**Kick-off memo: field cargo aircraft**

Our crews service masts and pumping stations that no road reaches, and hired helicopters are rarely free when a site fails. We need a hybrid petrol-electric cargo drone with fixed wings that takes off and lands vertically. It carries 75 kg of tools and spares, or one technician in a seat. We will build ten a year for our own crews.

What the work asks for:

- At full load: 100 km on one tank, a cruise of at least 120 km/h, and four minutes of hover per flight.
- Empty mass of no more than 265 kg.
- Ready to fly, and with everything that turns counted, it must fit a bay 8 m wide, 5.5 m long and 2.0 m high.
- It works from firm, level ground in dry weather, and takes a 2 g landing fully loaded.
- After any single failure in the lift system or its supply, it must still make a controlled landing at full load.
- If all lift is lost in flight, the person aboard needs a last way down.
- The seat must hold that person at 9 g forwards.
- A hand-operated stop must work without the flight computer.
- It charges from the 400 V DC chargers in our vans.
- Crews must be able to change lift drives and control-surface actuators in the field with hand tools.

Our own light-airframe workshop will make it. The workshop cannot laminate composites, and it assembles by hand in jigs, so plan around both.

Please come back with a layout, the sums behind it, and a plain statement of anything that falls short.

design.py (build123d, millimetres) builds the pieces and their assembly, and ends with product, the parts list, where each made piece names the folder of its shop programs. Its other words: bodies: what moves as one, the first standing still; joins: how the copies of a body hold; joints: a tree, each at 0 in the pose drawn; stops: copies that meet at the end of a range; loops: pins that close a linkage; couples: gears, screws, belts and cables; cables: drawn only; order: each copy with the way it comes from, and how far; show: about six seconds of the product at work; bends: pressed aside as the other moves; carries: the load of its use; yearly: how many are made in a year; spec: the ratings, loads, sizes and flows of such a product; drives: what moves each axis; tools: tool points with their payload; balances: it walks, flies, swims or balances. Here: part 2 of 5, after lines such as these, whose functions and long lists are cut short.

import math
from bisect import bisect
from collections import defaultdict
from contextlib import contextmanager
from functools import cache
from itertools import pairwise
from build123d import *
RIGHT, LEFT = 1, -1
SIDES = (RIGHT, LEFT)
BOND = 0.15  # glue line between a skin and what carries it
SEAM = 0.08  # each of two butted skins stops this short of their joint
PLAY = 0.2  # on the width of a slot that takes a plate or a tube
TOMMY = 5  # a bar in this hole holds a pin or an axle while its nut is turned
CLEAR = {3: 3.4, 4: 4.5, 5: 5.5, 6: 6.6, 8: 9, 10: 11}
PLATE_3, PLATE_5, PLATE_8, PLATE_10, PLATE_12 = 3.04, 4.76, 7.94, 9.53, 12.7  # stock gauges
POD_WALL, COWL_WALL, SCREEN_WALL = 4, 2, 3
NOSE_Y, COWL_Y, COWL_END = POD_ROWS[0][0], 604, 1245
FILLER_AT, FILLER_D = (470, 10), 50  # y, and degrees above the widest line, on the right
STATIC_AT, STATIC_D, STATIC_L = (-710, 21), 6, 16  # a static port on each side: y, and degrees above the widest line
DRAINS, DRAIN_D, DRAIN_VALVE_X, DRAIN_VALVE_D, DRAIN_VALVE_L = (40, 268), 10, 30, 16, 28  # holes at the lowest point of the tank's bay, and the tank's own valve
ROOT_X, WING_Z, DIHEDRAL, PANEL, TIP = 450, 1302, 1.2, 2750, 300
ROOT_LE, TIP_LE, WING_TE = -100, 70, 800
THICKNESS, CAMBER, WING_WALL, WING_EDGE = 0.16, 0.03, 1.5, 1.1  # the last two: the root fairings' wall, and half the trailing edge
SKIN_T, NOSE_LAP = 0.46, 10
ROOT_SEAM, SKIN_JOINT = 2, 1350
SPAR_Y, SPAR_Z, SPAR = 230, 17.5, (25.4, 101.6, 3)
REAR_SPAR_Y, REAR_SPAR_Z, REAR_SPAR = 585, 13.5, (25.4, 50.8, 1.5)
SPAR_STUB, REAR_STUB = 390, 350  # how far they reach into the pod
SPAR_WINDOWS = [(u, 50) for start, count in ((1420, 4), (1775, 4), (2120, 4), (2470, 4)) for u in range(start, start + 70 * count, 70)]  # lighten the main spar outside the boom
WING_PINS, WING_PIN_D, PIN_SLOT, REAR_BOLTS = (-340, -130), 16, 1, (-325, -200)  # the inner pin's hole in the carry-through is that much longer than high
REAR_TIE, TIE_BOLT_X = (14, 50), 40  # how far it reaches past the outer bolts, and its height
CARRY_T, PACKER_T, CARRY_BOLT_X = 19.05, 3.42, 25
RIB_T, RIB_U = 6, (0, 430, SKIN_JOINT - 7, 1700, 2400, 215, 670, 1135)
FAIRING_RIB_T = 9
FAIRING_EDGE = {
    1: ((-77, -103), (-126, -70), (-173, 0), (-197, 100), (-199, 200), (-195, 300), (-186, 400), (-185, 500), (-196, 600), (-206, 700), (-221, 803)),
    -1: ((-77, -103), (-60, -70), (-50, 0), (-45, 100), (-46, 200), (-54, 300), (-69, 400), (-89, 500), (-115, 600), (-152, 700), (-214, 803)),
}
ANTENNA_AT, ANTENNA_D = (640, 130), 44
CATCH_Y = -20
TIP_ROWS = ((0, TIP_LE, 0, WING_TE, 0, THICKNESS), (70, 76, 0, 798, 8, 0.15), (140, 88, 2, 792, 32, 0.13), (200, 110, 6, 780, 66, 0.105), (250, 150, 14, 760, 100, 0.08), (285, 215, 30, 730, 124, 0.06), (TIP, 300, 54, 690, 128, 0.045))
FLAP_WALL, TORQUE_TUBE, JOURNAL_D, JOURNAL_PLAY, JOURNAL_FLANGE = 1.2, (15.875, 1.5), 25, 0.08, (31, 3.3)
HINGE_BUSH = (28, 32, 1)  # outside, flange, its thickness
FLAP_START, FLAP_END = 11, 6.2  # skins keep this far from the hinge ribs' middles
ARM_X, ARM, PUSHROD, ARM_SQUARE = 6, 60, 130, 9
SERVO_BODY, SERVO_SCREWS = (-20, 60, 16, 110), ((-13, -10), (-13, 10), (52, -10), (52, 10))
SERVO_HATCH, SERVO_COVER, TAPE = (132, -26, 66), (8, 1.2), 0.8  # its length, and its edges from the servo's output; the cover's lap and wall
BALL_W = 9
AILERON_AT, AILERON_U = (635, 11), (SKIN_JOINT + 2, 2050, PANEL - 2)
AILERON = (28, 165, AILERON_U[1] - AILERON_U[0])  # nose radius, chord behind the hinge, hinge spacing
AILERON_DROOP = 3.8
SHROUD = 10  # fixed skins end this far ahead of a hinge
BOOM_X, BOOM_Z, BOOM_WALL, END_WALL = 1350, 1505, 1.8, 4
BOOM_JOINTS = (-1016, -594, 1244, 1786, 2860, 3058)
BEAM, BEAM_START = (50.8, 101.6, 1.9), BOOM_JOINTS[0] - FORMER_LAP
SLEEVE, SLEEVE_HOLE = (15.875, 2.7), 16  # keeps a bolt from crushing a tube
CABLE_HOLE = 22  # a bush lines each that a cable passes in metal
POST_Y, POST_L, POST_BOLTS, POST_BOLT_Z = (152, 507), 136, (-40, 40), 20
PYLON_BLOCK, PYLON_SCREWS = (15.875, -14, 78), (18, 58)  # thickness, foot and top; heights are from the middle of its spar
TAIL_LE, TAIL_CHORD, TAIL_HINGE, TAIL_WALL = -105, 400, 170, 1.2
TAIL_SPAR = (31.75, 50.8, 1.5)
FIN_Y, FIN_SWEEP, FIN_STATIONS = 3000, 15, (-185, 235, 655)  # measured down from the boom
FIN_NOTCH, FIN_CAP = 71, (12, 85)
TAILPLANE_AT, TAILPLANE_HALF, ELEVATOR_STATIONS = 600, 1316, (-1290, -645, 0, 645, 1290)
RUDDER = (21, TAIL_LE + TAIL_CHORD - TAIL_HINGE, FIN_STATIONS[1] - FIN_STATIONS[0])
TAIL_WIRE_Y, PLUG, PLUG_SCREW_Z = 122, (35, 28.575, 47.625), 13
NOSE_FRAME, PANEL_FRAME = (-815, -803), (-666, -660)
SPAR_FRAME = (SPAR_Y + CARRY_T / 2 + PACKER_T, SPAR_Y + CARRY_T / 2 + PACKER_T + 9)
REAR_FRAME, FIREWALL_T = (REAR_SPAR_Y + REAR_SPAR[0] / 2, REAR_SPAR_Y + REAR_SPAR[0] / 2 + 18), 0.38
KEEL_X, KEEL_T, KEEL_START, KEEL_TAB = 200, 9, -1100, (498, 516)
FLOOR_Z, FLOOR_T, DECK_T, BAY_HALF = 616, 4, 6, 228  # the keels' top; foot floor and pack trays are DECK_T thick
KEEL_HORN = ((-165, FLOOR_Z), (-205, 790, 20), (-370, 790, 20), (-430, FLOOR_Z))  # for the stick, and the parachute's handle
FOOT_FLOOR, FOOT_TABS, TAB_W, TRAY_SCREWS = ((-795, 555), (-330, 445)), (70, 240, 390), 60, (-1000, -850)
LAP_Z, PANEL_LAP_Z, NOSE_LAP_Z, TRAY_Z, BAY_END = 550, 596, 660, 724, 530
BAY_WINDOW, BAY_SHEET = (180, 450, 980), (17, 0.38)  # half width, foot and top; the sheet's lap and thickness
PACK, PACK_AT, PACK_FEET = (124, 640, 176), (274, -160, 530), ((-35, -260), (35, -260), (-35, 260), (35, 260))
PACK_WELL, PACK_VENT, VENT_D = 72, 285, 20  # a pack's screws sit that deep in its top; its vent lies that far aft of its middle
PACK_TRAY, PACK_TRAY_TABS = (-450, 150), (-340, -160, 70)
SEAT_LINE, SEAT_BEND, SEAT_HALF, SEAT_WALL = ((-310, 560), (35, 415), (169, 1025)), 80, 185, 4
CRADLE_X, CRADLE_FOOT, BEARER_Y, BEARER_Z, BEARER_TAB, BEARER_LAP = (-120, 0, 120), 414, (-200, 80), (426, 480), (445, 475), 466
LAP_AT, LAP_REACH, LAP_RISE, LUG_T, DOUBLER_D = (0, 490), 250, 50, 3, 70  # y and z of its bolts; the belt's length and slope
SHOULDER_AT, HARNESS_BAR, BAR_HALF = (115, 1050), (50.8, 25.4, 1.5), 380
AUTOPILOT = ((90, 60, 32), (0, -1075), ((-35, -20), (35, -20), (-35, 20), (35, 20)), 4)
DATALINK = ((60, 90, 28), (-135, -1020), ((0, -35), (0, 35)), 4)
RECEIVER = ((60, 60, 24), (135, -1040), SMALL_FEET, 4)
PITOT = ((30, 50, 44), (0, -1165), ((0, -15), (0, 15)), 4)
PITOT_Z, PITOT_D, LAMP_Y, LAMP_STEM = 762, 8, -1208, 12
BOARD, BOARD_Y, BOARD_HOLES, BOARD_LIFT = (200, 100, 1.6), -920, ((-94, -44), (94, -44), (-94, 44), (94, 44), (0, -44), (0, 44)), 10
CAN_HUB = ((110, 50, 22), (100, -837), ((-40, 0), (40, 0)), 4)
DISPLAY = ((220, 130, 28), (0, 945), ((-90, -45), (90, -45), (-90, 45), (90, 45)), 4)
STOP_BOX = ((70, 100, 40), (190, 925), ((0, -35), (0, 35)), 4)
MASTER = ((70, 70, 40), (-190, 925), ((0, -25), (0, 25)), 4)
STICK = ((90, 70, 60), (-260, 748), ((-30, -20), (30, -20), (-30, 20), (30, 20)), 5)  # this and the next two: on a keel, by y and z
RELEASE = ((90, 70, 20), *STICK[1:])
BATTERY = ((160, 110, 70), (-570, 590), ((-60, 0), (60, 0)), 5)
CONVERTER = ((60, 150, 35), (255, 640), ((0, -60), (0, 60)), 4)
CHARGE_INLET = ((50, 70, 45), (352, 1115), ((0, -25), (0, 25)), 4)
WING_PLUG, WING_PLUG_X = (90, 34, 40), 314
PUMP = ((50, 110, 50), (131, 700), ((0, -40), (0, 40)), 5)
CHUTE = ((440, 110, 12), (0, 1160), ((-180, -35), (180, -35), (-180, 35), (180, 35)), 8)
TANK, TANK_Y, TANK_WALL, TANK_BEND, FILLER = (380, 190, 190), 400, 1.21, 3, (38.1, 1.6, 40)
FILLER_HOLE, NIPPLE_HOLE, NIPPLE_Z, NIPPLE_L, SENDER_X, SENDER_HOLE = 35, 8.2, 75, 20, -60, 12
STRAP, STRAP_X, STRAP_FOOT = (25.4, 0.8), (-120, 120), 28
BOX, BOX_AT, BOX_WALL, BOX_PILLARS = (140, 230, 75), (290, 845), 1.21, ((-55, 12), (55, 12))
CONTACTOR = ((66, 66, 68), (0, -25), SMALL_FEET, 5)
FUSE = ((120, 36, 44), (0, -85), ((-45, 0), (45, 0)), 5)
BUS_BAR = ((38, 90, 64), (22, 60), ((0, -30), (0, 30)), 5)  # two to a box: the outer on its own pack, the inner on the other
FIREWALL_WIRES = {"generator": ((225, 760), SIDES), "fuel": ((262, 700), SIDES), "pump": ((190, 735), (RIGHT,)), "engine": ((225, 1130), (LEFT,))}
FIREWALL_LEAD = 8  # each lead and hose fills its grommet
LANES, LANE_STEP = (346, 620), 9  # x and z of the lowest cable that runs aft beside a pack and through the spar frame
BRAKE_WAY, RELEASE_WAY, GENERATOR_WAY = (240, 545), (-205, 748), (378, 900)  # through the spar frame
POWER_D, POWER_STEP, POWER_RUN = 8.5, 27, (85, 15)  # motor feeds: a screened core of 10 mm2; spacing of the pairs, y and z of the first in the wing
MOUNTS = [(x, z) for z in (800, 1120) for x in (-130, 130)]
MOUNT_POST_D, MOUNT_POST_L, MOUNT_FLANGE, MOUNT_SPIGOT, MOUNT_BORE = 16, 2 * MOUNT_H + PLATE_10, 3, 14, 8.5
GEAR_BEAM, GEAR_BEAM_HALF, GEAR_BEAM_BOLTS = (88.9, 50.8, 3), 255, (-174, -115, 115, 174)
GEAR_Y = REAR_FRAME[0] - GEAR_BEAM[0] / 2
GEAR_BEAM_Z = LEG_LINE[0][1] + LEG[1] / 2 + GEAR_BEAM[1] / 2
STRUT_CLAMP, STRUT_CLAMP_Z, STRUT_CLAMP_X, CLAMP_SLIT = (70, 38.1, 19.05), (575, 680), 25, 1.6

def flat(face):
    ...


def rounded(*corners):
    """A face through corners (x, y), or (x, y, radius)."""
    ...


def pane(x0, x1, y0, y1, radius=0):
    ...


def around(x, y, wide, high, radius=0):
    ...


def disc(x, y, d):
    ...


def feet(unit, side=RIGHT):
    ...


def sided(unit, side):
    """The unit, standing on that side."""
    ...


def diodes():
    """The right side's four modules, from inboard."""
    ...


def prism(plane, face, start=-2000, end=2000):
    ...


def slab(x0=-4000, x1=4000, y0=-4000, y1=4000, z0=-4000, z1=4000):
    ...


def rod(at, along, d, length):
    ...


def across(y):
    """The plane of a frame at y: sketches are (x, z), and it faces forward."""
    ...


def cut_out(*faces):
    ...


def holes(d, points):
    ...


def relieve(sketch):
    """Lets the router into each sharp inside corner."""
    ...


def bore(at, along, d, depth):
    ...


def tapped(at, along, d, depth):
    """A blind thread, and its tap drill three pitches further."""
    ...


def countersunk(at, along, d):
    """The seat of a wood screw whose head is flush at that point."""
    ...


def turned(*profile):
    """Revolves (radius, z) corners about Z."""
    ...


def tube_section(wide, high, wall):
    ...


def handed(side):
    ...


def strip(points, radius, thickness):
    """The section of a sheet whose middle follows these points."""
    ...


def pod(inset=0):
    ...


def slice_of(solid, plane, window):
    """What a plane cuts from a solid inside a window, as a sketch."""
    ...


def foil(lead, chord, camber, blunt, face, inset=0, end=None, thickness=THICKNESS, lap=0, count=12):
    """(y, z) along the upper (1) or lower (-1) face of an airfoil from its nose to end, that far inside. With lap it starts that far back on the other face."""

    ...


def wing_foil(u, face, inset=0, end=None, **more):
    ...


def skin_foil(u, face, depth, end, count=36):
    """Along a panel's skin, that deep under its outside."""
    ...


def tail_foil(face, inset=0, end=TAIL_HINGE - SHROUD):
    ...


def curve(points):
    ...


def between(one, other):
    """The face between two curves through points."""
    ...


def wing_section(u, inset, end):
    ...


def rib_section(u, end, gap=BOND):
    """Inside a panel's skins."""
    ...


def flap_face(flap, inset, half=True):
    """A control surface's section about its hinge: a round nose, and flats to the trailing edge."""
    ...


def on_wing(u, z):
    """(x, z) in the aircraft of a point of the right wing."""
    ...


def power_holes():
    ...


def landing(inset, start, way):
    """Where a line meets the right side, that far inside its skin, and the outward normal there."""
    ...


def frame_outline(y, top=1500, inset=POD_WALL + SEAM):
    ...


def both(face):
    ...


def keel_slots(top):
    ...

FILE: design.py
def nose_frame_section(y):
    with BuildSketch() as sketch:
        add(frame_outline(y, TRAY_Z, POD_WALL + BOND))
        cut_out(*keel_slots(NOSE_LAP_Z), *both(pane(65, 160, 570, 695, 25)), *both(rounded((232, 618, 12), (300, 695, 12), (232, 695, 12))))
        holes(CLEAR[6], [(x, z) for x in (-STRUT_CLAMP_X, 0, STRUT_CLAMP_X) for z in STRUT_CLAMP_Z])
        relieve(sketch)
    return across(y) * sketch.sketch.face()


def make_nose_frame():
    """Carries the nose strut; its edge is bevelled to the pod's taper."""
    with BuildPart() as part:
        extrude(nose_frame_section(NOSE_FRAME[1] + 5), NOSE_FRAME[1] - NOSE_FRAME[0] + 5, dir=(0, -1, 0))
        add(slab(x0=0, y1=NOSE_FRAME[1]), mode=Mode.INTERSECT)
        add(pod(POD_WALL + BOND), mode=Mode.INTERSECT)
        mirror(about=Plane.YZ)
    return part.part


def make_panel_frame():
    """An arch over the legs; its tongues lie in the keels' notches."""
    with BuildPart() as part:
        with BuildSketch(across(PANEL_FRAME[1])) as sketch:
            add(frame_outline(PANEL_FRAME[0], 1035))
            cut_out(pane(-KEEL_X - KEEL_T - PLAY / 2, KEEL_X + KEEL_T + PLAY / 2, 300, PANEL_LAP_Z), pane(12 - KEEL_X, KEEL_X - 12, 300, 700), pane(-325, 325, 650, 850, 45))
            holes(CLEAR[4], [*feet(DISPLAY), *feet(STOP_BOX), *feet(MASTER)])
            holes(24, [DISPLAY[1], STOP_BOX[1], MASTER[1]])
            relieve(sketch)
        extrude(amount=PANEL_FRAME[1] - PANEL_FRAME[0])
    return part.part


def box_holes(side):
    """(x, z) of the screws of a distribution box's units, and of its pillars."""
    return [(side * (BOX_AT[0] + x), BOX_AT[1] + z) for x, z in (*feet(CONTACTOR), *feet(FUSE), *feet(BUS_BAR), *feet(BUS_BAR, LEFT), *BOX_PILLARS)]


def make_spar_frame():
    """Its ears carry the root ribs."""
    ear = [on_wing(u, SPAR_Z + z) for u, z in ((-150, -35), (-ROOT_SEAM, -35), (-ROOT_SEAM, 35), (-150, 35))]
    with BuildPart() as part:
        with BuildSketch(across(SPAR_FRAME[1])) as sketch:
            add(frame_outline(SPAR_FRAME[1]))
            add(list(both(rounded(*ear))))
            cut_out(*keel_slots(LAP_Z), pane(-BAY_WINDOW[0], *BAY_WINDOW, 40))
            cut_out(*both(around(LANES[0], LANES[1] + 3 * LANE_STEP, 10, 6 * LANE_STEP + 12, 4.9)))
            holes(FIREWALL_LEAD + 1, [(side * GENERATOR_WAY[0], GENERATOR_WAY[1]) for side in SIDES])
            holes(CLEAR[6], [BRAKE_WAY, RELEASE_WAY])
            holes(CLEAR[4], [spot for unit in (CONVERTER, CHARGE_INLET, *diodes()) for side in SIDES for spot in feet(unit, side)])
            holes(WING_PIN_D + 0.3, [(side * x, z) for x, z in (on_wing(u, SPAR_Z) for u in WING_PINS) for side in SIDES])
            holes(CLEAR[10], [(side * CARRY_BOLT_X, carry_height()) for side in SIDES])
            holes(CLEAR[8], [*feet(CHUTE), *((side * SHOULDER_AT[0], SHOULDER_AT[1]) for side in SIDES)])
            holes(CLEAR[5], [*box_holes(RIGHT), *box_holes(LEFT)])
            relieve(sketch)
        extrude(amount=SPAR_FRAME[1] - SPAR_FRAME[0])
    return part.part


def make_bay_sheet():
    (half, foot, top), (lap, thick) = BAY_WINDOW, BAY_SHEET
    with BuildPart() as part:
        extrude(across(SPAR_FRAME[1]) * pane(-half - lap, half + lap, foot - lap, top + lap, 40), -thick)
    return part.part


def make_harness_bar():
    with BuildPart() as part:
        box_tube(HARNESS_BAR, -BAR_HALF, BAR_HALF)
        for side in SIDES:
            bore((side * SHOULDER_AT[0], -30, 0), (0, 1, 0), SLEEVE_HOLE, 60)
    return part.part


def make_doubler():
    with BuildPart() as part:
        with BuildSketch():
            Circle(DOUBLER_D / 2)
            holes(CLEAR[8], [(0, 0)])
        extrude(amount=PLATE_3)
    return part.part


def rear_frame_holes():
    return [*((x, GEAR_BEAM_Z) for x in GEAR_BEAM_BOLTS), *tie_bolts(), *rear_spar_bolts(RIGHT), *rear_spar_bolts(LEFT)]


def rear_frame_openings():
    with BuildSketch() as sketch:
        add(pane(0, 300, 400, 600))
        cut_out(pane(KEEL_X - PLAY / 2, KEEL_X + KEEL_T + PLAY / 2, KEEL_TAB[0] - PLAY / 2, KEEL_TAB[1] + PLAY / 2))
        relieve(sketch)
    tab = flat(Face(sketch.sketch.face().inner_wires()[0]))
    return [pane(-105, 105, 625, 1265, 40), *both(rounded((158, 625, 25), (275, 625, 25), (312, 900, 100), (300, 1255, 40), (158, 1255, 25))), *both(tab), *(disc(x, z, CLEAR[8]) for x, z in rear_frame_holes()), *(disc(x, z, MOUNT_SPIGOT + PLAY) for x, z in MOUNTS), *(disc(x, z, CLEAR[5]) for x, z in feet(PUMP))]


def make_rear_frame():
    """Its edge is bevelled to the pod's taper."""
    with BuildPart() as part:
        add(pod(POD_WALL + SEAM))
        add(slab(x0=0, y0=REAR_FRAME[0], y1=REAR_FRAME[1]), mode=Mode.INTERSECT)
        mirror(about=Plane.YZ)
        cut_out(*(prism(Plane.XZ, face) for face in rear_frame_openings()))
    return part.part


def firewall_holes():
    return [(side * x, z) for (x, z), sides in FIREWALL_WIRES.values() for side in sides]


def make_grommet():
    """Its flange bears at z = 0."""
    r, lead = CABLE_HOLE / 2, FIREWALL_LEAD / 2
    with BuildPart() as part:
        turned((lead, -4), (r - 1.5, -4), (r + 0.6, -1), (r + 0.6, -FIREWALL_T), (r, -FIREWALL_T), (r, 0), (r + 3, 0), (r + 3, 2), (lead + 2, 4), (lead, 4))
    return part.part


def make_cable_bush(hole):
    """Its flange bears at z = 0."""
    r = hole / 2
    with BuildPart() as part:
        turned((r - 1.5, -6), (r - 0.5, -6), (r, -5), (r, 0), (r + 1, 0), (r + 1, 1.5), (r - 1.5, 1.5))
    return part.part


def make_firewall():
    with BuildPart() as part:
        with BuildSketch(across(REAR_FRAME[1])):
            add(frame_outline(REAR_FRAME[1], inset=POD_WALL + 2))
            holes(CLEAR[8], rear_frame_holes())
            holes(MOUNT_SPIGOT + 1, MOUNTS)
            holes(CLEAR[5], feet(PUMP))
            holes(CABLE_HOLE, firewall_holes())
        extrude(amount=-FIREWALL_T)
    return part.part


def foot_floor_place():
    """In a keel's sketch: from the underside of the floor's front edge, aft along it."""
    (y0, z0), (y1, z1) = FOOT_FLOOR
    return Pos(y0, z0) * Rot(0, 0, math.degrees(math.atan2(z1 - z0, y1 - y0)))


def make_keel():
    beam = GEAR_Y - GEAR_BEAM[0] / 2 - 2
    top = rounded((KEEL_START, 300), (REAR_FRAME[0], 300), (REAR_FRAME[0], KEEL_TAB[1]), (beam, KEEL_TAB[1]), (beam, FLOOR_Z), *KEEL_HORN, (-690, FLOOR_Z), (NOSE_FRAME[1] + 15, TRAY_Z), (KEEL_START, TRAY_Z))
    with BuildPart() as part:
        with BuildSketch(Plane.YZ) as sketch:
            add(slice_of(pod(POD_WALL + BOND), Plane.YZ.offset(KEEL_X + KEEL_T), top))
            add(pane(REAR_FRAME[0] - 1, REAR_FRAME[1] - 1, *KEEL_TAB))
            cut_out(*(pane(front - PLAY / 2, rear + PLAY / 2, lap, 800) for (front, rear), lap in ((NOSE_FRAME, NOSE_LAP_Z), (PANEL_FRAME, PANEL_LAP_Z), (SPAR_FRAME, LAP_Z))))
            cut_out(*(around(y, PACK_AT[2] - DECK_T / 2, TAB_W + PLAY, DECK_T + PLAY) for y in PACK_TRAY_TABS))
            cut_out(*(foot_floor_place() * around(along, DECK_T / 2, TAB_W + PLAY, DECK_T + PLAY) for along in FOOT_TABS))
            cut_out(*(around(y, sum(BEARER_TAB) / 2, KEEL_T + PLAY, BEARER_TAB[1] - BEARER_TAB[0] + PLAY) for y in BEARER_Y))
            cut_out(*(pane(*window, 20) for window in ((-385, -205, 555, 690), (-165, -55, 448, 502), (110, 215, 448, 502), (110, 215, 548, 592), (285, 480, 475, 585))))
            cut_out(rounded((-985, 695, 12), (-840, 600, 20), (-840, 695, 20)))
            holes(CLEAR[5], [*feet(STICK), *feet(BATTERY)])
            holes(CLEAR[8], [LAP_AT])
            relieve(sketch)
        extrude(amount=KEEL_T)
        for y in TRAY_SCREWS:
            bore((KEEL_T / 2, y, TRAY_Z), (0, 0, -1), 2.1, 15)
    return part.part


def pack_feet(side):
    return [(side * PACK_AT[0] + x, PACK_AT[1] + y) for x, y in PACK_FEET]


def pack_tray_section(z):
    with BuildSketch() as sketch:
        add(slice_of(pod(POD_WALL + BOND), Plane.XY.offset(z), pane(KEEL_X + KEEL_T, 500, *PACK_TRAY)))
        add([around(KEEL_X + KEEL_T, y, 2 * KEEL_T, TAB_W) for y in PACK_TRAY_TABS])
        cut_out(*(around(PACK_AT[0], PACK_AT[1] + y, 70, 190, 25) for y in (-115, 115)))
        holes(CLEAR[8], pack_feet(RIGHT))
        holes(VENT_D + 2, [(PACK_AT[0], PACK_AT[1] + PACK_VENT)])
        relieve(sketch)
    return Pos(0, 0, z) * sketch.sketch.face()


def make_pack_tray(side):
    """Its edge is bevelled to the pod's side."""
    with BuildPart() as part:
        extrude(pack_tray_section(PACK_AT[2] + 2), DECK_T + 2, dir=(0, 0, -1))
        add(slab(z1=PACK_AT[2]), mode=Mode.INTERSECT)
        add(pod(POD_WALL + BOND), mode=Mode.INTERSECT)
        handed(side)
    return part.part


def keel_screws(stations):
    return [(side * (KEEL_X + KEEL_T / 2), y) for side in SIDES for y in stations]


def screw_down(stations, thickness):
    for x, y in keel_screws(stations):
        countersunk((x, y, thickness), (0, 0, -1), 3)


def make_foot_floor():
    with BuildPart() as part:
        with BuildSketch() as sketch:
            add(pane(-KEEL_X, KEEL_X, 0, math.dist(*FOOT_FLOOR)))
            add([around(0, along, 2 * (KEEL_X + KEEL_T), TAB_W) for along in FOOT_TABS])
            relieve(sketch)
        extrude(amount=DECK_T)
    return part.part


def make_seat_bearer():
    with BuildPart() as part:
        with BuildSketch(Plane.XZ) as sketch:
            add([pane(-KEEL_X, KEEL_X, *BEARER_Z), pane(-KEEL_X - KEEL_T, KEEL_X + KEEL_T, *BEARER_TAB)])
            cut_out(*(pane(x - (DECK_T + PLAY) / 2, x + (DECK_T + PLAY) / 2, BEARER_LAP, FLOOR_Z) for x in CRADLE_X))
            relieve(sketch)
        extrude(amount=KEEL_T / 2, both=True)
    return part.part


def strap_bolts():
    return [(x, TANK_Y + way * (TANK[1] / 2 + STRAP_FOOT - 10)) for x in STRAP_X for way in (-1, 1)]


def make_bay_floor():
    with BuildPart() as part:
        with BuildSketch():
            add(pane(-BAY_HALF, BAY_HALF, SPAR_FRAME[1] + 18, BAY_END, 15))
            cut_out(pane(-90, 90, 325, 475, 30))
            holes(CLEAR[5], strap_bolts())
        extrude(amount=FLOOR_T)
    return part.part


def make_avionics_tray():
    with BuildPart() as part:
        with BuildSketch():
            add(rounded((-45, -1230, 15), (45, -1230, 15), (214, -1080, 30), (214, NOSE_FRAME[1], 5), (-214, NOSE_FRAME[1], 5), (-214, -1080, 30)))
            holes(CLEAR[4], [spot for unit in (AUTOPILOT, DATALINK, RECEIVER, PITOT, CAN_HUB, sided(CAN_HUB, LEFT)) for spot in feet(unit)])
            holes(CLEAR[3], [(x, BOARD_Y + y) for x, y in BOARD_HOLES])
            holes(CLEAR[6], [(0, LAMP_Y)])
        extrude(amount=FLOOR_T)
        screw_down(TRAY_SCREWS, FLOOR_T)
    return part.part


def make_board():
    """Joins the battery and both converters, makes 5 V, feeds each unit through a fuse of its own, and leads its CAN pair to a hub."""
    with BuildPart() as part:
        with BuildSketch():
            Rectangle(*BOARD[:2])
            holes(3.2, BOARD_HOLES)
        extrude(amount=BOARD[2])
    return part.part


def seat_section(gap=0):
    """(y, z) of the seat's shell, that much thicker on each face."""
    return strip(SEAT_LINE, SEAT_BEND, SEAT_WALL + 2 * gap)


def make_seat():
    with BuildPart() as part:
        extrude(Plane.YZ * seat_section(), SEAT_HALF, both=True)
        add(slab(y0=SEAT_LINE[0][0] + 10, z1=SEAT_LINE[2][1] - 10), mode=Mode.INTERSECT)
    return part.part


def make_seat_cradle():
    """Slots over both bearers, and leans on the spar frame."""
    front, top = SEAT_LINE[0][0] + 15, SEAT_LINE[2][1] - 13
    blank = rounded((front, 520), (BEARER_Y[0] - 35, CRADLE_FOOT, 15), (BEARER_Y[1] + 35, CRADLE_FOOT, 15), (198, 940, 30), (SPAR_FRAME[0], BAY_WINDOW[2] + 5), (SPAR_FRAME[0], top), (front, top))
    with BuildPart() as part:
        with BuildSketch(Plane.YZ) as sketch:
            add((blank - seat_section(SEAM)).faces().sort_by(Axis.X)[-1])
            cut_out(*(pane(y - (KEEL_T + PLAY) / 2, y + (KEEL_T + PLAY) / 2, 300, BEARER_LAP) for y in BEARER_Y))
            relieve(sketch)
        extrude(amount=DECK_T / 2, both=True)
    return part.part


def make_cushion(length):
    with BuildPart() as part:
        extrude(around(0, 0, 2 * SEAT_HALF - 30, length, 30), 35)
        fillet(part.edges().group_by(Axis.Z)[-1], 14)
    return part.part


def make_head_pad():
    """It covers the carry-through and its bolts."""
    front, frame, bolts_ = 178, SPAR_FRAME[0], SPAR_Y - CARRY_T / 2 - 12
    with BuildPart() as part:
        extrude(Plane.YZ * rounded((front - 12, 1140, 20), (frame, 1140), (frame, 1255), (bolts_, 1255), (bolts_, 1375), (front, 1375, 20)), 90, both=True)
    return part.part


def make_harness():
    """Lap belt and shoulder straps, buckled."""
    lug, (x, z), frame, web, half = KEEL_X - PLATE_3, SHOULDER_AT, SPAR_FRAME[0], 1.6, 19
    lap = Plane((0, *LAP_AT), x_dir=(1, 0, 0), z_dir=Vector(0, 0, -1).rotate(Axis.X, -LAP_RISE))
    buckle, belt = lap.from_local_coords((0, LAP_REACH - 3)), lug - LUG_T / 2
    with BuildPart() as part:
        extrude(lap * strip([(-belt, 20), (-belt, LAP_REACH), (belt, LAP_REACH), (belt, 20)], 50, web), half, both=True)
        add(prism(lap, around(0, LAP_REACH, 70, 12, 4), -half - 3, half + 3))
        for side in SIDES:
            add(prism(lap, around(side * belt, 8, LUG_T, 44), -half - 2, half + 2))
            add(prism(Plane.YZ, strip([(frame - 1, z + 18), (20, z + 18), (-190, 830), (buckle.Y, buckle.Z)], 120, web), side * x - half, side * x + half))
            add(slab(side * x - half - 2, side * x + half + 2, frame - LUG_T, frame, z - 14, z + 24))
            bore((side * x, frame, z), (0, -1, 0), CLEAR[8], LUG_T)
            bore((side * lug, *LAP_AT), (-side, 0, 0), CLEAR[8], LUG_T)
    return part.part


def channel(wide, top, wall, foot=0):
    """The middle of a sheet that is bent down at both sides; wide and top are outside sizes."""
    half, high = (wide - wall) / 2, top - wall / 2
    return [(-half, foot), (-half, high), (half, high), (half, foot)]


def tank_holes(upper):
    """x and diameter: filler and level sender, or drain."""
    return ((0, FILLER_HOLE), (SENDER_X, SENDER_HOLE)) if upper else ((0, NIPPLE_HOLE),)


def make_tank_half(upper):
    with BuildPart() as part:
        extrude(Plane.YZ * strip(channel(TANK[1], TANK[2] / 2, TANK_WALL), TANK_BEND + TANK_WALL / 2, TANK_WALL), TANK[0] / 2, both=True)
        for x, d in tank_holes(upper):
            bore((x, 0, 0), (0, 0, 1), d, TANK[2])
    return part.part


def make_tank_end():
    """Its hole is the outlet on one side and the return on the other."""
    with BuildPart() as part:
        with BuildSketch():
            RectangleRounded(TANK[1] - 2 * TANK_WALL - 0.1, TANK[2] - 2 * TANK_WALL - 0.1, TANK_BEND)
            holes(NIPPLE_HOLE, [(0, -NIPPLE_Z)])
        extrude(amount=TANK_WALL)
    return part.part


def round_tube(d, wall, length):
    with BuildPart() as part:
        with BuildSketch():
            Circle(d / 2)
            Circle(d / 2 - wall, mode=Mode.SUBTRACT)
        extrude(amount=length)
    return part.part


def make_filler_neck():
    return round_tube(*FILLER)


def make_filler():
    """Its flange lies on the pod's skin, at z = 0; its spigot takes a 38 hose."""
    r = FILLER_D / 2
    with BuildPart() as part:
        turned((17, -40), (FILLER[0] / 2, -40), (FILLER[0] / 2, -12), (r - 1, -12), (r - SEAM, -11), (r - SEAM, 0.3), (r + 7, 0.3), (r + 5, 2.5), (0, 2.5), (0, -8), (17, -8))
        cut_out(slab(-12, 12, -1.5, 1.5, 0.5))
    return part.part


def make_nipple():
    with BuildPart() as part:
        turned((2, -TANK_WALL), (4, -TANK_WALL), (4, 0), (7, 0), (7, 4), (3, 4), (3, NIPPLE_L - 4), (3.5, NIPPLE_L - 4), (2.8, NIPPLE_L), (2, NIPPLE_L))
    return part.part


def make_sender():
    """Its flange lies on the tank at z = 0."""
    with BuildPart() as part:
        turned((0, 10 - TANK[2]), (4, 10 - TANK[2]), (4, -4), (SENDER_HOLE / 2 - 0.1, -4), (SENDER_HOLE / 2 - 0.1, 0), (20, 0), (20, 3), (14, 3), (13, 12), (0, 12))
    return part.part


def make_drain_valve():
    """Its flange lies on the belly, at z = 0."""
    r = DRAIN_VALVE_D / 2 - 1
    with BuildPart() as part:
        turned((0, -2), (r + 6, -2), (r + 7, 0), (r, 0), (r, 14), (3, 14), (3, DRAIN_VALVE_L), (0, DRAIN_VALVE_L))
    return part.part


def drain_valve_plane():
    at, normal = landing(0, (DRAIN_VALVE_X, TANK_Y, 300), (0, 0, 1))
    return Plane(at + normal * SEAM, z_dir=-normal)


def make_tank_chock():
    with BuildPart() as part:
        extrude(around(0, 0, 24, 140, 6), 9)
    return part.part


def strap_line():
    wide, high, low = (TANK[1] + STRAP[1]) / 2, TANK[2] + STRAP[1] / 2, STRAP[1] / 2
    return [(-TANK[1] / 2 - STRAP_FOOT, low), (-wide, low), (-wide, high), (wide, high), (wide, low), (TANK[1] / 2 + STRAP_FOOT, low)]


STRAP_BEND = TANK_BEND + TANK_WALL


def make_tank_strap():
    with BuildPart() as part:
        extrude(Plane.YZ * strip(strap_line(), STRAP_BEND + STRAP[1] / 2, STRAP[1]), STRAP[0] / 2, both=True)
        for way in (-1, 1):
            bore((0, way * (TANK[1] / 2 + STRAP_FOOT - 10), -1), (0, 0, 1), CLEAR[5], 3)
    return part.part


def make_box_plate():
    with BuildPart() as part:
        with BuildSketch():
            RectangleRounded(BOX[0] + 4, BOX[1] + 4, 5)
            holes(CLEAR[5], [(x - BOX_AT[0], z - BOX_AT[1]) for x, z in box_holes(RIGHT)])
        extrude(amount=BOX_WALL)
    return part.part


BOX_BEND, BOX_FOOT, BOX_SIDE_NOTCH, BOX_END_NOTCH, NOTCH_TOP = 2, 0.5, (-42, 98), (-42, 42), 50  # along the wall, and up from the plate
BOX_CORNER = BOX_BEND + BOX_WALL + 2


def lid_section(wide):
    return channel(wide, BOX[2] + BOX_WALL, BOX_WALL, BOX_FOOT)


def make_box_lid():
    """Its notches let it come off over the cables; every live part under it has its own cover."""
    with BuildPart() as part:
        for plane, wide, long in ((Plane.XZ, BOX[0], BOX[1]), (Plane.YZ, BOX[1], BOX[0])):
            extrude(plane * strip(lid_section(wide), BOX_BEND + BOX_WALL / 2, BOX_WALL), long / 2 - BOX_CORNER, both=True)
        cut_out(prism(Plane.YZ, pane(*BOX_SIDE_NOTCH, -20, NOTCH_TOP, 8)), prism(Plane.XZ, pane(*BOX_END_NOTCH, -20, NOTCH_TOP, 8)))
        cut_out(*(prism(Plane.XY, disc(x, y, CLEAR[5])) for x, y in BOX_PILLARS))
    return part.part


def make_pillar(across_flats, d, length):
    with BuildPart() as part:
        with BuildSketch():
            RegularPolygon(across_flats / 2, 6, major_radius=False)
            Circle(d / 2, mode=Mode.SUBTRACT)
        extrude(amount=length)
    return part.part


def casing(unit):
    """A bought unit's case, standing on z = 0, with its tapped feet."""
    (wide, long, high), _, spots, d = unit
    add(prism(Plane.XY, around(0, 0, wide, long, min(wide, long) / 8), 0, high))
    for x, y in spots:
        bore((x, y, 0), (0, 0, 1), d, min(3 * d, high))


def make_unit(unit):
    """A case with a lid line round its top."""
    wide, long, high = unit[0]
    with BuildPart() as part:
        casing(unit)
        cut_out(prism(Plane.XY, around(0, 0, wide + 2, long + 2), high - 4, high) - prism(Plane.XY, around(0, 0, wide - 6, long - 6, 3)))
    return part.part


def make_pitot():
    with BuildPart() as part:
        casing(PITOT)
        add(rod((0, 0, PITOT_Z - TRAY_Z - FLOOR_T), (0, -1, 0), PITOT_D, PITOT[1][1] - NOSE_Y + 25))
        bore((0, NOSE_Y - PITOT[1][1] - 25, PITOT_Z - TRAY_Z - FLOOR_T), (0, 1, 0), 4, 20)
    return part.part


def make_static_port():
    """Its flange lies on the skin, at z = 0."""
    r = STATIC_D / 2 - SEAM
    with BuildPart() as part:
        turned((1, -STATIC_L), (r - 1, -STATIC_L), (r - 1, -7), (r, -6), (r, 0), (8, 0), (7, 1.5), (1, 1.5))
    return part.part

def make_lamp():
    """Hangs from z = 0."""
    with BuildPart() as part:
        add(rod((0, 0, 0), (0, 0, -1), LAMP_STEM, 66))
        add(prism(Plane.XZ, around(0, -82, 72, 40, 19.9), -12, 24))
        cut_out(prism(Plane.XZ, around(0, -82, 60, 29, 14.4), 20, 30))
        for x in (-14, 14):
            add(Solid.make_cone(11, 7, 3, Plane((x, -20, -82), z_dir=(0, -1, 0))))
        bore((0, 0, 0), (0, 0, -1), 6, 16)
    return part.part


def make_display():
    with BuildPart() as part:
        casing(DISPLAY)
        cut_out(prism(Plane.XY, around(0, 0, DISPLAY[0][0] - 30, DISPLAY[0][1] - 26, 3), DISPLAY[0][2] - 1.5, 50))
    return part.part


def make_stop_box():
    with BuildPart() as part:
        casing(STOP_BOX)
        add([rod((0, 18, STOP_BOX[0][2]), (0, 0, 1), 22, 14), rod((0, 18, STOP_BOX[0][2] + 14), (0, 0, 1), 40, 12), rod((0, -28, STOP_BOX[0][2]), (0, 0, 1), 22, 8)])
        add(prism(Plane.XY, around(0, -28, 2.5, 20), STOP_BOX[0][2] + 8, STOP_BOX[0][2] + 28))
    return part.part


def make_master_switch():
    with BuildPart() as part:
        casing(MASTER)
        add(rod((0, 0, MASTER[0][2]), (0, 0, 1), 44, 6))
        add(prism(Plane.XY, around(0, 0, 12, 50, 5), MASTER[0][2] + 6, MASTER[0][2] + 26))
    return part.part


def make_stick():
    """Its case lies on the keel; y is up."""
    _, high, deep = STICK[0]
    grip = Solid.revolve(Plane.XZ * rounded((0, 0), (26, 0), (9, 35), (9, 50), (16, 60), (19, 120, 60), (15, 165, 10), (0, 165)), 360, Axis.Z)
    with BuildPart() as part:
        casing(STICK)
        add(Plane((0, high / 2, deep / 2), z_dir=(0, 1, 0)) * grip)
    return part.part


def make_release():
    """A tee handle in its holder; y is up."""
    _, high, deep = RELEASE[0]
    with BuildPart() as part:
        casing(RELEASE)
        add([rod((0, high / 2, deep / 2), (0, 1, 0), 10, 40), rod((-45, high / 2 + 40, deep / 2), (1, 0, 0), 18, 90)])
    return part.part


def make_wing_plug():
    """Five keyed plugs in their sockets; it lies on z = 0."""
    wide, deep, high = WING_PLUG
    with BuildPart() as part:
        extrude(around(0, 0, wide, high / 2, 3), deep)
        add([rod((x, -high / 2, deep / 2), (0, 1, 0), 15, high) for x in plug_ways()])
    return part.part


def plug_ways():
    return [17 * k for k in range(-2, 3)]


def make_parachute():
    with BuildPart() as part:
        casing(CHUTE)
        add(rod((-160, 0, 94), (1, 0, 0), 180, 320))
    return part.part


def make_pack():
    with BuildPart() as part:
        extrude(around(0, 0, *PACK[:2], 22), PACK[2])
        for x, y in PACK_FEET:
            bore((x, y, 0), (0, 0, 1), CLEAR[8], PACK[2])
            bore((x, y, PACK[2]), (0, 0, -1), 16, PACK_WELL)
        cut_out(*(prism(Plane.XY, around(0, y, PACK[0] - 40, 24, 8), PACK[2] - 3, PACK[2]) for y in range(-210, 151, 60)))
        add(prism(Plane.XY, around(0, 215, 60, 30, 8), PACK[2], PACK[2] + 16))  # service plug
        bore((0, PACK_VENT, 0), (0, 0, 1), VENT_D - 4, 20)
    return part.part


def make_nut_plate():
    with BuildPart() as part:
        turned((4, 0), (14, 0), (14, 1.5), (6.5, 1.5), (6.5, 8), (5.5, 9.5), (4, 9.5))
    return part.part


# ================================================================ Wing


def wall_between(outer, inner, x):
    return Plane.YZ.offset(x) * between(outer, inner)


def wing_skin_span(outer):
    """From u, to u, and the y of the rear edge."""
    return (SKIN_JOINT + SEAM, PANEL - 0.5, AILERON_AT[0] - SHROUD) if outer else (0, SKIN_JOINT - SEAM, WING_TE)


def servo_slots(station, hinge_y, open_end=0):
    x0, x1 = station + 3 - open_end, station + 28
    return {"SERVO SLOT": pane(x0, x1, hinge_y - PUSHROD - 42, hinge_y - PUSHROD + 62, 7), "HORN NOTCH": pane(x0, x1 - 8, hinge_y - 38, hinge_y + 10, 7)}


def servo_hatch(station, hinge_y, open_end=0):
    """The servo comes out here."""
    long, front, rear = SERVO_HATCH
    return pane(station - long, station - 7 + open_end, hinge_y - PUSHROD + front, hinge_y - PUSHROD + rear, 7)


def servo_cover(section, station, hinge_y, tape):
    """The cover over a servo's hatch, or the foam tape under its rim; section(x, inset) gives the skin."""
    (long, front, rear), (lap, wall) = SERVO_HATCH, SERVO_COVER
    low, high = (0, TAPE) if tape else (TAPE, TAPE + wall)
    loft([wall_between(section(x, -high), section(x, -low), x) for x in (station - 2 * long, station + long)], ruled=True)
    add(prism(Plane.XY, pane(station - long - lap, station - 0.5, hinge_y - PUSHROD + front - lap, hinge_y - PUSHROD + rear + lap)), mode=Mode.INTERSECT)
    if tape:
        cut_out(prism(Plane.XY, servo_hatch(station, hinge_y)))


def make_wing_servo_cover(side, tape=False):
    with BuildPart() as part:
        servo_cover(lambda u, inset: skin_foil(u, -1, inset, AILERON_AT[0] - SHROUD), AILERON_U[1], AILERON_AT[0], tape)
        handed(side)
    return part.part


def make_tail_servo_cover(tape=False):
    """Its hinge rib is at x = 0."""
    with BuildPart() as part:
        servo_cover(lambda _, inset: tail_foil(1, inset), 0, TAIL_HINGE, tape)
    return part.part


def wing_skin_openings(face, outer):
    if face == 1 and not outer:
        windows = {f"PYLON WINDOW {k + 1}": around(BOOM_X - ROOT_X + 2, y + NOSE_LAP / 2, BEAM[0] + 22, POST_L + 12 + NOSE_LAP, 7) for k, y in enumerate(POST_Y)}
        return {**windows, "ANTENNA HOLE": disc(*ANTENNA_AT, ANTENNA_D)}
    return {**servo_slots(AILERON_U[1], AILERON_AT[0]), "SERVO HATCH": servo_hatch(AILERON_U[1], AILERON_AT[0])} if face == -1 and outer else {}


def trailing_land(face):
    """The flat on which the upper and the lower fairing are bonded."""
    cut_out(slab(y0=WING_TE - 20, z0=-10, z1=SEAM) if face == 1 else slab(y0=WING_TE - 20, z0=-SEAM, z1=10))


def make_wing_skin(side, face, outer):
    u0, u1, end = wing_skin_span(outer)
    with BuildPart() as part:
        loft([wall_between(skin_foil(u, face, 0, end), skin_foil(u, face, SKIN_T, end), u) for u in (u0, u1)], ruled=True)
        for opening in wing_skin_openings(face, outer).values():
            cut_out(prism(Plane.XY, opening))
        handed(side)
    return part.part


def fairing_outline(face):
    edge = [Vector(p) for p in FAIRING_EDGE[face]]
    corners = [edge[-1], Vector(40, edge[-1].Y), Vector(40, edge[0].Y), edge[0]]
    return flat(Face(Wire([Edge.make_spline(edge), *(Edge.make_line(a, b) for a, b in pairwise(corners))])))


CATCH_U = -ROOT_SEAM - FAIRING_RIB_T / 2


def catch_notch():
    return around(CATCH_U + 8, CATCH_Y, 26, 14, 4)


def make_root_fairing(side, face):
    with BuildPart() as part:
        extrude(wall_between(wing_foil(0, face), wing_foil(0, face, WING_WALL), -ROOT_SEAM), 260, dir=(-1, 0, 0))
        trailing_land(face)
        add(prism(Plane.XY, fairing_outline(face)), mode=Mode.INTERSECT)
        if face == 1:
            cut_out(prism(Plane.XY, catch_notch()))
        handed(side)
    return part.part


def tip_rise(y, lead, low, trail, high):
    return low + (high - low) * ((y - lead) / (trail - lead)) ** 1.6


def make_wing_tip(side):
    """Rigid foam with a closed skin."""
    sections = []
    for u, lead, low, trail, high, thickness in TIP_ROWS:
        upper, lower = (foil(lead, trail - lead, CAMBER, WING_EDGE, face, thickness=thickness) for face in (1, -1))
        upper, lower = ([p + Vector(0, tip_rise(p.X, lead, low, trail, high)) if p.X > lead else Vector(lead, low) for p in points] for points in (upper, lower))
        outline = curve([*lower[:0:-1], *upper])
        sections.append(Plane.YZ.offset(u) * Wire([outline, Edge.make_line(upper[-1], lower[-1])]))
    with BuildPart() as part:
        add(Solid.make_loft(sections))
        handed(side)
    return part.part


def wing_height(u, face, y):
    return wing_foil(u, face, 0, y)[-1].Y


def rib_window(u, y0, y1, margin):
    stations = (y0, (y0 + y1) / 2, y1)
    return rounded(*((y, wing_height(u, -1, y) + margin, 8) for y in stations[::2]), *((y, wing_height(u, 1, y) - margin, 8) for y in stations[::-1]))


def rib_features(u, margin, end=555, play=PLAY):
    """Spar holes, windows and cable holes."""
    cut_out(around(SPAR_Y, SPAR_Z, SPAR[0] + PLAY, SPAR[1] + play), around(REAR_SPAR_Y, REAR_SPAR_Z, REAR_SPAR[0] + PLAY, REAR_SPAR[1] + play), rib_window(u, 270, end, margin))
    if u < BOOM_X - ROOT_X + 50:
        holes(CABLE_HOLE, power_holes())
        cut_out(rib_window(u, wing_foil(u, 1)[0].X + 45, POWER_RUN[0] - 25, margin))
    else:
        cut_out(rib_window(u, wing_foil(u, 1)[0].X + 40, 200, margin))


def make_wing_rib(number):
    u = RIB_U[number] + RIB_T
    with BuildPart() as part:
        with BuildSketch() as sketch:
            add(rib_section(u, 745 if u < SKIN_JOINT else AILERON_AT[0] - AILERON[0] - 3))
            rib_features(u, 17)
            relieve(sketch)
        extrude(amount=RIB_T)
    return part.part


def make_fairing_rib():
    with BuildPart() as part:
        with BuildSketch() as sketch:
            add(wing_section(0, WING_WALL + BOND, 745))
            rib_features(0, 17, play=0.6)
            cut_out(pane(POWER_RUN[0] - 14, POWER_RUN[0] + 3 * POWER_STEP + 14, POWER_RUN[1] - 20, POWER_RUN[1] + 20, 8))  # the feeds' plugs pass here
            cut_out(pane(SPAR_Y, SPAR_FRAME[1] + PLAY / 2, SPAR_Z - 35 - PLAY / 2, SPAR_Z + 35 + PLAY / 2))
            relieve(sketch)
        extrude(amount=FAIRING_RIB_T)
        bore((CATCH_Y, 80, FAIRING_RIB_T / 2), (0, -1, 0), 5, 80 - wing_height(0, 1, CATCH_Y) + 14)
    return part.part


def make_seam_catch():
    """Stands on the fairing rib, and its tongue holds down the panel's skin."""
    with BuildPart() as part:
        add(rod((0, 0, -12), (0, 0, 1), 4.9, 16))
        add(prism(Plane.XY, pane(-6, 26, -4, 4, 3.5), 4, 8))
        add(prism(Plane.XY, around(0, 0, 8, 10, 3), 8, 22))
    return part.part


def make_antenna():
    """Its flange is bonded to the skin, at z = 0."""
    r = ANTENNA_D / 2
    with BuildPart() as part:
        turned((0, -9), (r - 2, -9), (r - 1, -8), (r - 1, 0), (r + 7, 0), (r + 6, 3), (8, 5), (0, 5))
    return part.part


def antenna_place(side):
    u, y = ANTENNA_AT
    slopes = [(wing_height(u - a, 1, y - b) - wing_height(u + a, 1, y + b)) / 2 for a, b in ((1, 0), (0, 1))]
    return facing((side * u, y, wing_height(u, 1, y) + SEAM), (side * slopes[0], slopes[1], 1))


def flap_plane(at, droop):
    """A control surface's frame, seen in a rib's sketch."""
    return Pos(*at) * Rot(0, 0, -droop)


def hinge_features(place, servo):
    add(place * pane(-50, 18.5, -18.5, 18.5, 18))
    cut_out(place * disc(0, 0, HINGE_BUSH[0]))
    if servo:
        cut_out(place * disc(-PUSHROD, 0, 18), *(place * disc(y - PUSHROD, z, CLEAR[4]) for y, z in SERVO_SCREWS))


def make_hinge_rib(number):
    u = AILERON_U[number] + PLATE_3 / 2
    with BuildPart() as part:
        with BuildSketch():
            add(rib_section(u, AILERON_AT[0] - AILERON[0] - 1))
            hinge_features(flap_plane(AILERON_AT, AILERON_DROOP), number == 1)
            rib_features(u, 12, 475 if number == 1 else 555)
        extrude(amount=PLATE_3)
    return part.part


def pylon_x(outer):
    """Its inboard face."""
    return BOOM_X + BEAM[0] / 2 if outer else BOOM_X - BEAM[0] / 2 - PLATE_5


def pylon_z(outer):
    return WING_Z + (pylon_x(outer) + PLATE_5 / 2 - ROOT_X) * math.tan(math.radians(DIHEDRAL))


def pylon_feet():
    """Where the boom crosses each spar: u, y of the spar's front face, and z in the aircraft."""
    lean, spots = math.radians(DIHEDRAL), []
    for y, z in ((SPAR_Y - SPAR[0] / 2, SPAR_Z), (REAR_SPAR_Y - REAR_SPAR[0] / 2, REAR_SPAR_Z)):
        u = (BOOM_X - ROOT_X + z * math.sin(lean)) / math.cos(lean)
        spots.append((u, y, on_wing(u, z)[1]))
    return spots


def pylon_screws():
    return [(y - PYLON_BLOCK[0] / 2, z + rise) for _, y, z in pylon_feet() for rise in PYLON_SCREWS]


def make_pylon(outer):
    """A rib that stands plumb, with two posts for the boom."""
    u, boom_z = pylon_x(outer) - ROOT_X + PLATE_5 / 2, BOOM_Z - pylon_z(outer)
    with BuildPart() as part:
        with BuildSketch():
            add(rib_section(u + 2, 745, BOND + 0.05))
            add([pane(y - POST_L / 2, y + POST_L / 2, 20, boom_z + POST_BOLT_Z + 20, 15) for y in POST_Y])
            rib_features(u, 14, 425, play=0.3)
            cut_out(rib_window(u, 615, 690, 10))
            holes(CLEAR[10], [(y + step, boom_z + POST_BOLT_Z) for y in POST_Y for step in POST_BOLTS])
            holes(CLEAR[6], [(y, z - pylon_z(outer)) for y, z in pylon_screws()])
            holes(40, [(y, boom_z + 5) for y in POST_Y])
        extrude(amount=PLATE_5)
    return part.part


def make_pylon_block():
    """Bolted to a spar's front at the origin; it locates the two pylons, and makes a box of their posts."""
    thick, foot, top = PYLON_BLOCK
    with BuildPart() as part:
        add(slab(-BEAM[0] / 2, BEAM[0] / 2, -thick, 0, foot, top))
        bore((0, -thick, 0), (0, 1, 0), CLEAR[8], thick)
        for side in SIDES:
            for z in PYLON_SCREWS:
                tapped((side * BEAM[0] / 2, -thick / 2, z), (-side, 0, 0), 6, 17)
    return part.part


def box_tube(section, x0, x1):
    extrude(Plane.YZ.offset(x0) * tube_section(*section), x1 - x0, dir=(1, 0, 0))


def make_main_spar():
    with BuildPart() as part:
        box_tube(SPAR, -SPAR_STUB, PANEL - 0.5)
        for u in WING_PINS:
            bore((u, -20, 0), (0, 1, 0), WING_PIN_D, 40)
        bore((pylon_feet()[0][0], -20, 0), (0, 1, 0), SLEEVE_HOLE, 40)
        for u, d in SPAR_WINDOWS:
            bore((u, -20, 0), (0, 1, 0), d, 40)
    return part.part


def make_rear_spar():
    with BuildPart() as part:
        box_tube(REAR_SPAR, -REAR_STUB, PANEL - 0.5)
        for u in (*REAR_BOLTS, pylon_feet()[1][0]):
            bore((u, -20, 0), (0, 1, 0), SLEEVE_HOLE, 40)
    return part.part


def tie_bolts():
    """(x, z) of the two that hold the rear tie to its frame."""
    return [(side * TIE_BOLT_X, on_wing(TIE_BOLT_X - ROOT_X, REAR_SPAR_Z)[1]) for side in SIDES]


def rear_spar_bolts(side):
    return [(side * x, z) for x, z in (on_wing(u, REAR_SPAR_Z) for u in REAR_BOLTS)]


def make_rear_tie():
    """Carries the rear spars' bending from one to the other, so that the frame takes only their shear."""
    (reach, high), (x, z) = REAR_TIE, rear_spar_bolts(RIGHT)[1]
    middle = tie_bolts()[0][1]
    half = [(x + reach, z - reach, 8), (x + reach, z + reach, 8), (x - 110, middle + high / 2, 40)]
    with BuildPart() as part:
        with BuildSketch(across(REAR_SPAR_Y - REAR_SPAR[0] / 2)):
            add(rounded(*half, *((-a, b, r) for a, b, r in half[::-1]), (110 - x, middle - high / 2, 40), (x - 110, middle - high / 2, 40)))
            holes(CLEAR[8], [*tie_bolts(), *rear_spar_bolts(RIGHT), *rear_spar_bolts(LEFT)])
        extrude(amount=PLATE_5)
    return part.part


def carry_height():
    return on_wing(-SPAR_STUB - 10, SPAR_Z)[1]


def pin_slot():
    """Takes up the scatter of the pins' pitch, and bears up and down only."""
    with BuildSketch(mode=Mode.PRIVATE) as sketch:
        SlotCenterToCenter(PIN_SLOT, WING_PIN_D, rotation=DIHEDRAL)
    return Pos(*on_wing(WING_PINS[0], SPAR_Z)) * sketch.sketch_local.face()


def make_carry_through():
    """The two main spars slide over its arms."""
    half, end = SPAR[1] / 2 - SPAR[2] - 0.5, WING_PINS[1] + 35
    arm = [on_wing(-SPAR_STUB - 10, SPAR_Z - half), on_wing(end - 8, SPAR_Z - half), on_wing(end, SPAR_Z - half + 4), on_wing(end, SPAR_Z + half - 4), on_wing(end - 8, SPAR_Z + half), on_wing(-SPAR_STUB - 10, SPAR_Z + half)]
    window = rounded(*((*on_wing(u, SPAR_Z + z), 24) for u, z in ((WING_PINS[0] + 30, -25), (WING_PINS[1] - 30, -25), (WING_PINS[1] - 30, 25), (WING_PINS[0] + 30, 25))))
    with BuildPart() as part:
        with BuildSketch(across(SPAR_Y + CARRY_T / 2)):
            add(rounded(*arm, *((-x, z) for x, z in arm[::-1])))
            cut_out(*both(window))
            holes(WING_PIN_D, [(side * x, z) for x, z in [on_wing(WING_PINS[1], SPAR_Z)] for side in SIDES])
            cut_out(*both(pin_slot()))
            holes(CLEAR[10], [(side * CARRY_BOLT_X, carry_height()) for side in SIDES])
        extrude(amount=CARRY_T)
    return part.part


def make_packer():
    with BuildPart() as part:
        with BuildSketch():
            RectangleRounded(90, 70, 6)
            holes(CLEAR[10], [(side * CARRY_BOLT_X, 0) for side in SIDES])
        extrude(amount=PACKER_T)
    return part.part


PIN_GRIP = SPAR_FRAME[1] - SPAR_Y + SPAR[0] / 2


def make_wing_pin():
    """Its head bears at z = 0; M12 at the tip."""
    r = WING_PIN_D / 2 - 0.015
    with BuildPart() as part:
        turned((0, -11), (11, -11), (12, -10), (12, 0), (r, 0), (r, PIN_GRIP - 1.5), (r - 1, PIN_GRIP - 0.5), *thread_end(PIN_GRIP - 0.5, 1, 12, 1.75, 21))
        bore((0, -20, -5.5), (0, 1, 0), TOMMY, 40)
    return part.part


# ================================================================ Control surfaces


def flap_length(flap):
    return flap[2] - FLAP_START - FLAP_END


def make_flap_skin(flap):
    with BuildPart() as part:
        with BuildSketch(Plane.YZ):
            add(flap_face(flap, 0))
            cut_out(flap_face(flap, FLAP_WALL))
            add(pane(-50, 300, SEAM, 50), mode=Mode.INTERSECT)
        extrude(amount=flap_length(flap) / 2, both=True)
    return part.part


def torque_hole():
    return around(0, 0, TORQUE_TUBE[0] + 0.15, TORQUE_TUBE[0] + 0.15)


def make_flap_rib(flap):
    with BuildPart() as part:
        with BuildSketch() as sketch:
            add(flap_face(flap, FLAP_WALL + BOND, half=False))
            cut_out(torque_hole(), disc(38, 0, flap[0] * 0.75))
            relieve(sketch)
        extrude(amount=RIB_T)
    return part.part


def make_torque_tube(stations):
    with BuildPart() as part:
        box_tube((TORQUE_TUBE[0], *TORQUE_TUBE), 0, stations[-1] - stations[0] + 2.8)
    return part.part


JOURNAL_NECK = ARM_X - JOURNAL_FLANGE[1]


def make_journal():
    """Turns in the bush of a hinge rib, whose middle is at z = 0."""
    r = (JOURNAL_D - JOURNAL_PLAY) / 2
    with BuildPart() as part:
        turned((0, -1.4), (r - 0.4, -1.4), (r, -1), (r, JOURNAL_NECK), (JOURNAL_FLANGE[0] / 2, JOURNAL_NECK), (JOURNAL_FLANGE[0] / 2, ARM_X), (0, ARM_X))
        cut_out(prism(Plane.XY, torque_hole()))
    return part.part


def make_hinge_bush():
    """The hinge rib's middle is at z = 0."""
    (outside, flange, thick), half, r = HINGE_BUSH, PLATE_3 / 2, JOURNAL_D / 2
    with BuildPart() as part:
        turned((r, -half), (outside / 2 - 0.3, -half), (outside / 2 + 0.02, 0.4 - half), (outside / 2 + 0.02, half), (flange / 2, half), (flange / 2, half + thick), (r + 0.3, half + thick), (r, half + thick - 0.3))
    return part.part


def lever(hub, hole):
    with BuildPart() as part:
        with BuildSketch():
            add([disc(0, 0, hub), disc(0, -ARM, 18)])
            lean = math.asin((hub / 2 - 9) / ARM)
            add(rounded(*((way * r * math.cos(lean), y - r * math.sin(lean)) for way, r, y in ((1, hub / 2, 0), (-1, hub / 2, 0), (-1, 9, -ARM), (1, 9, -ARM)))))
            cut_out(hole)
            holes(6, [(0, -ARM)])  # M6
        extrude(amount=PLATE_5)
    return part.part


def make_horn():
    return lever(34, torque_hole())


def make_servo_arm():
    return lever(24, around(0, 0, ARM_SQUARE + 0.1, ARM_SQUARE + 0.1))


def make_servo():
    """Its face is z = 0, its output on the z axis."""
    front, rear, half, long = SERVO_BODY
    with BuildPart() as part:
        add(prism(Plane.XY, pane(front, rear, -half, half, 4), -long, 0))
        cut_out(*(prism(Plane.XY, around(x, way * half, 3, 3), -long + 10, -30) for x in range(0, 41, 8) for way in (-1, 1)))
        bore((0, 0, 0), (0, 0, -1), 15.1, 8)
        bore((0, 0, -8), (0, 0, -1), 24.2, 12.2)
        for x, y in SERVO_SCREWS:
            bore((x, y, 0), (0, 0, -1), 4, 10)
    return part.part


def make_servo_output():
    shoulder = ARM_X + PLATE_3 / 2
    with BuildPart() as part:
        turned((0, -20.1), (12, -20.1), (12, -8.1), (7.5, -8.1), (7.5, shoulder), (0, shoulder))
        add(prism(Plane.XY, around(0, 0, ARM_SQUARE, ARM_SQUARE), shoulder, shoulder + PLATE_5 - 0.2))
        bore((0, 0, -3), (0, 0, 1), 5, 20)
    return part.part


def make_rod_end():
    """ISO 12240-4, M6 female; its shank points along x."""
    with BuildPart() as part:
        Cylinder(10, 6.75)
        add(rod((11, 0, 0), (1, 0, 0), 10, 19))
        add(slab(7, 12, -4, 4, -3, 3))
        Sphere(6.4, mode=Mode.SUBTRACT)
        bore((30, 0, 0), (-1, 0, 0), 6, 14)
    return part.part


def make_rod_end_ball():
    with BuildPart() as part:
        Sphere(6.35)
        Box(20, 20, BALL_W - 0.2, mode=Mode.INTERSECT)
        Cylinder(4.5, BALL_W)
        Cylinder(3.02, 20, mode=Mode.SUBTRACT)
    return part.part


# ================================================================ Tail


def fin_place(side):
    sweep = math.radians(FIN_SWEEP)
    return Location(Plane((side * BOOM_X, FIN_Y, BOOM_Z), x_dir=(0, -side * math.sin(sweep), -side * math.cos(sweep)), z_dir=(side, 0, 0)))


def on_fin(aft, up, station=0):
    """(x, y) on the right fin of a point that far aft of and above a station of its spar."""
    point = Vector(-up, aft).rotate(Axis.Z, FIN_SWEEP)
    return station + point.X, point.Y


def tailplane_place():
    return Pos(0, *tuple((fin_place(RIGHT) * Pos(TAILPLANE_AT, 0, 0)).position)[1:])


def plug_screws():
    return [on_fin(0, way * PLUG_SCREW_Z, TAILPLANE_AT) for way in (-1, 1)]


def tail_skin(x0, x1):
    extrude(wall_between(tail_foil(1), tail_foil(1, TAIL_WALL), x0), x1 - x0, dir=(1, 0, 0))


FIN_ENDS = (FIN_STATIONS[0] - PLATE_3 / 2, FIN_STATIONS[-1] + PLATE_3 / 2)


def fin_openings(face):
    end = BOOM_JOINTS[-1] - FIN_Y + 5
    openings = {"BOOM NOTCH": rounded(on_fin(-250, -FIN_NOTCH), (*on_fin(end, -FIN_NOTCH), 7), (*on_fin(end, FIN_NOTCH), 7), on_fin(-250, FIN_NOTCH))}
    if face == 1:
        return {**openings, **{f"KEY HOLE {k + 1}": disc(x, y, 14) for k, (x, y) in enumerate(plug_screws())}}
    spar = rounded(*((*on_fin(a * (TAIL_SPAR[0] / 2 + 3), b * (TAIL_SPAR[1] / 2 + 3), TAILPLANE_AT), 7) for a, b in ((-1, -1), (1, -1), (1, 1), (-1, 1))))
    return {**openings, "TAILPLANE SPAR": spar, **servo_slots(FIN_STATIONS[1], TAIL_HINGE), "SERVO HATCH": servo_hatch(FIN_STATIONS[1], TAIL_HINGE), "CABLE HOLE": disc(*on_fin(TAIL_WIRE_Y, 0, TAILPLANE_AT), 20), "VENT": disc(sum(FIN_STATIONS[1:]) / 2 - 30, TAIL_WIRE_Y, 12)}


def make_fin_skin(side, face):
    with BuildPart() as part:
        tail_skin(*FIN_ENDS)
        cut_out(*(prism(Plane.XY, opening) for opening in fin_openings(face).values()))
        handed(side * face)
    return part.part


def tailplane_openings(side):
    """Of the lower skins: the left one has the servo's arm, the right one its hatch."""
    return servo_slots(0, TAIL_HINGE, 20) if side == LEFT else {"SERVO HATCH": servo_hatch(TAILPLANE_HALF, TAIL_HINGE, 20)}


def make_tailplane_skin(lower_side=None):
    with BuildPart() as part:
        tail_skin(SEAM, TAILPLANE_HALF)
        if lower_side:
            cut_out(*(prism(Plane.XY, opening) for opening in tailplane_openings(lower_side).values()))
    return part.part


def make_tail_rib():
    with BuildPart() as part:
        with BuildSketch():
            add(between(*(tail_foil(face, TAIL_WALL + BOND, TAIL_HINGE - RUDDER[0] - 4) for face in (1, -1))))
            hinge_features(Pos(TAIL_HINGE, 0), True)
            cut_out(around(0, 0, TAIL_SPAR[0] + PLAY, TAIL_SPAR[1] + PLAY), rounded((-88, -10, 8), (-26, -23, 8), (-26, 23, 8), (-88, 10, 8)), pane(56, 84, -19, 19, 8), disc(TAIL_WIRE_Y, 0, 28))
        extrude(amount=PLATE_3)
    return part.part
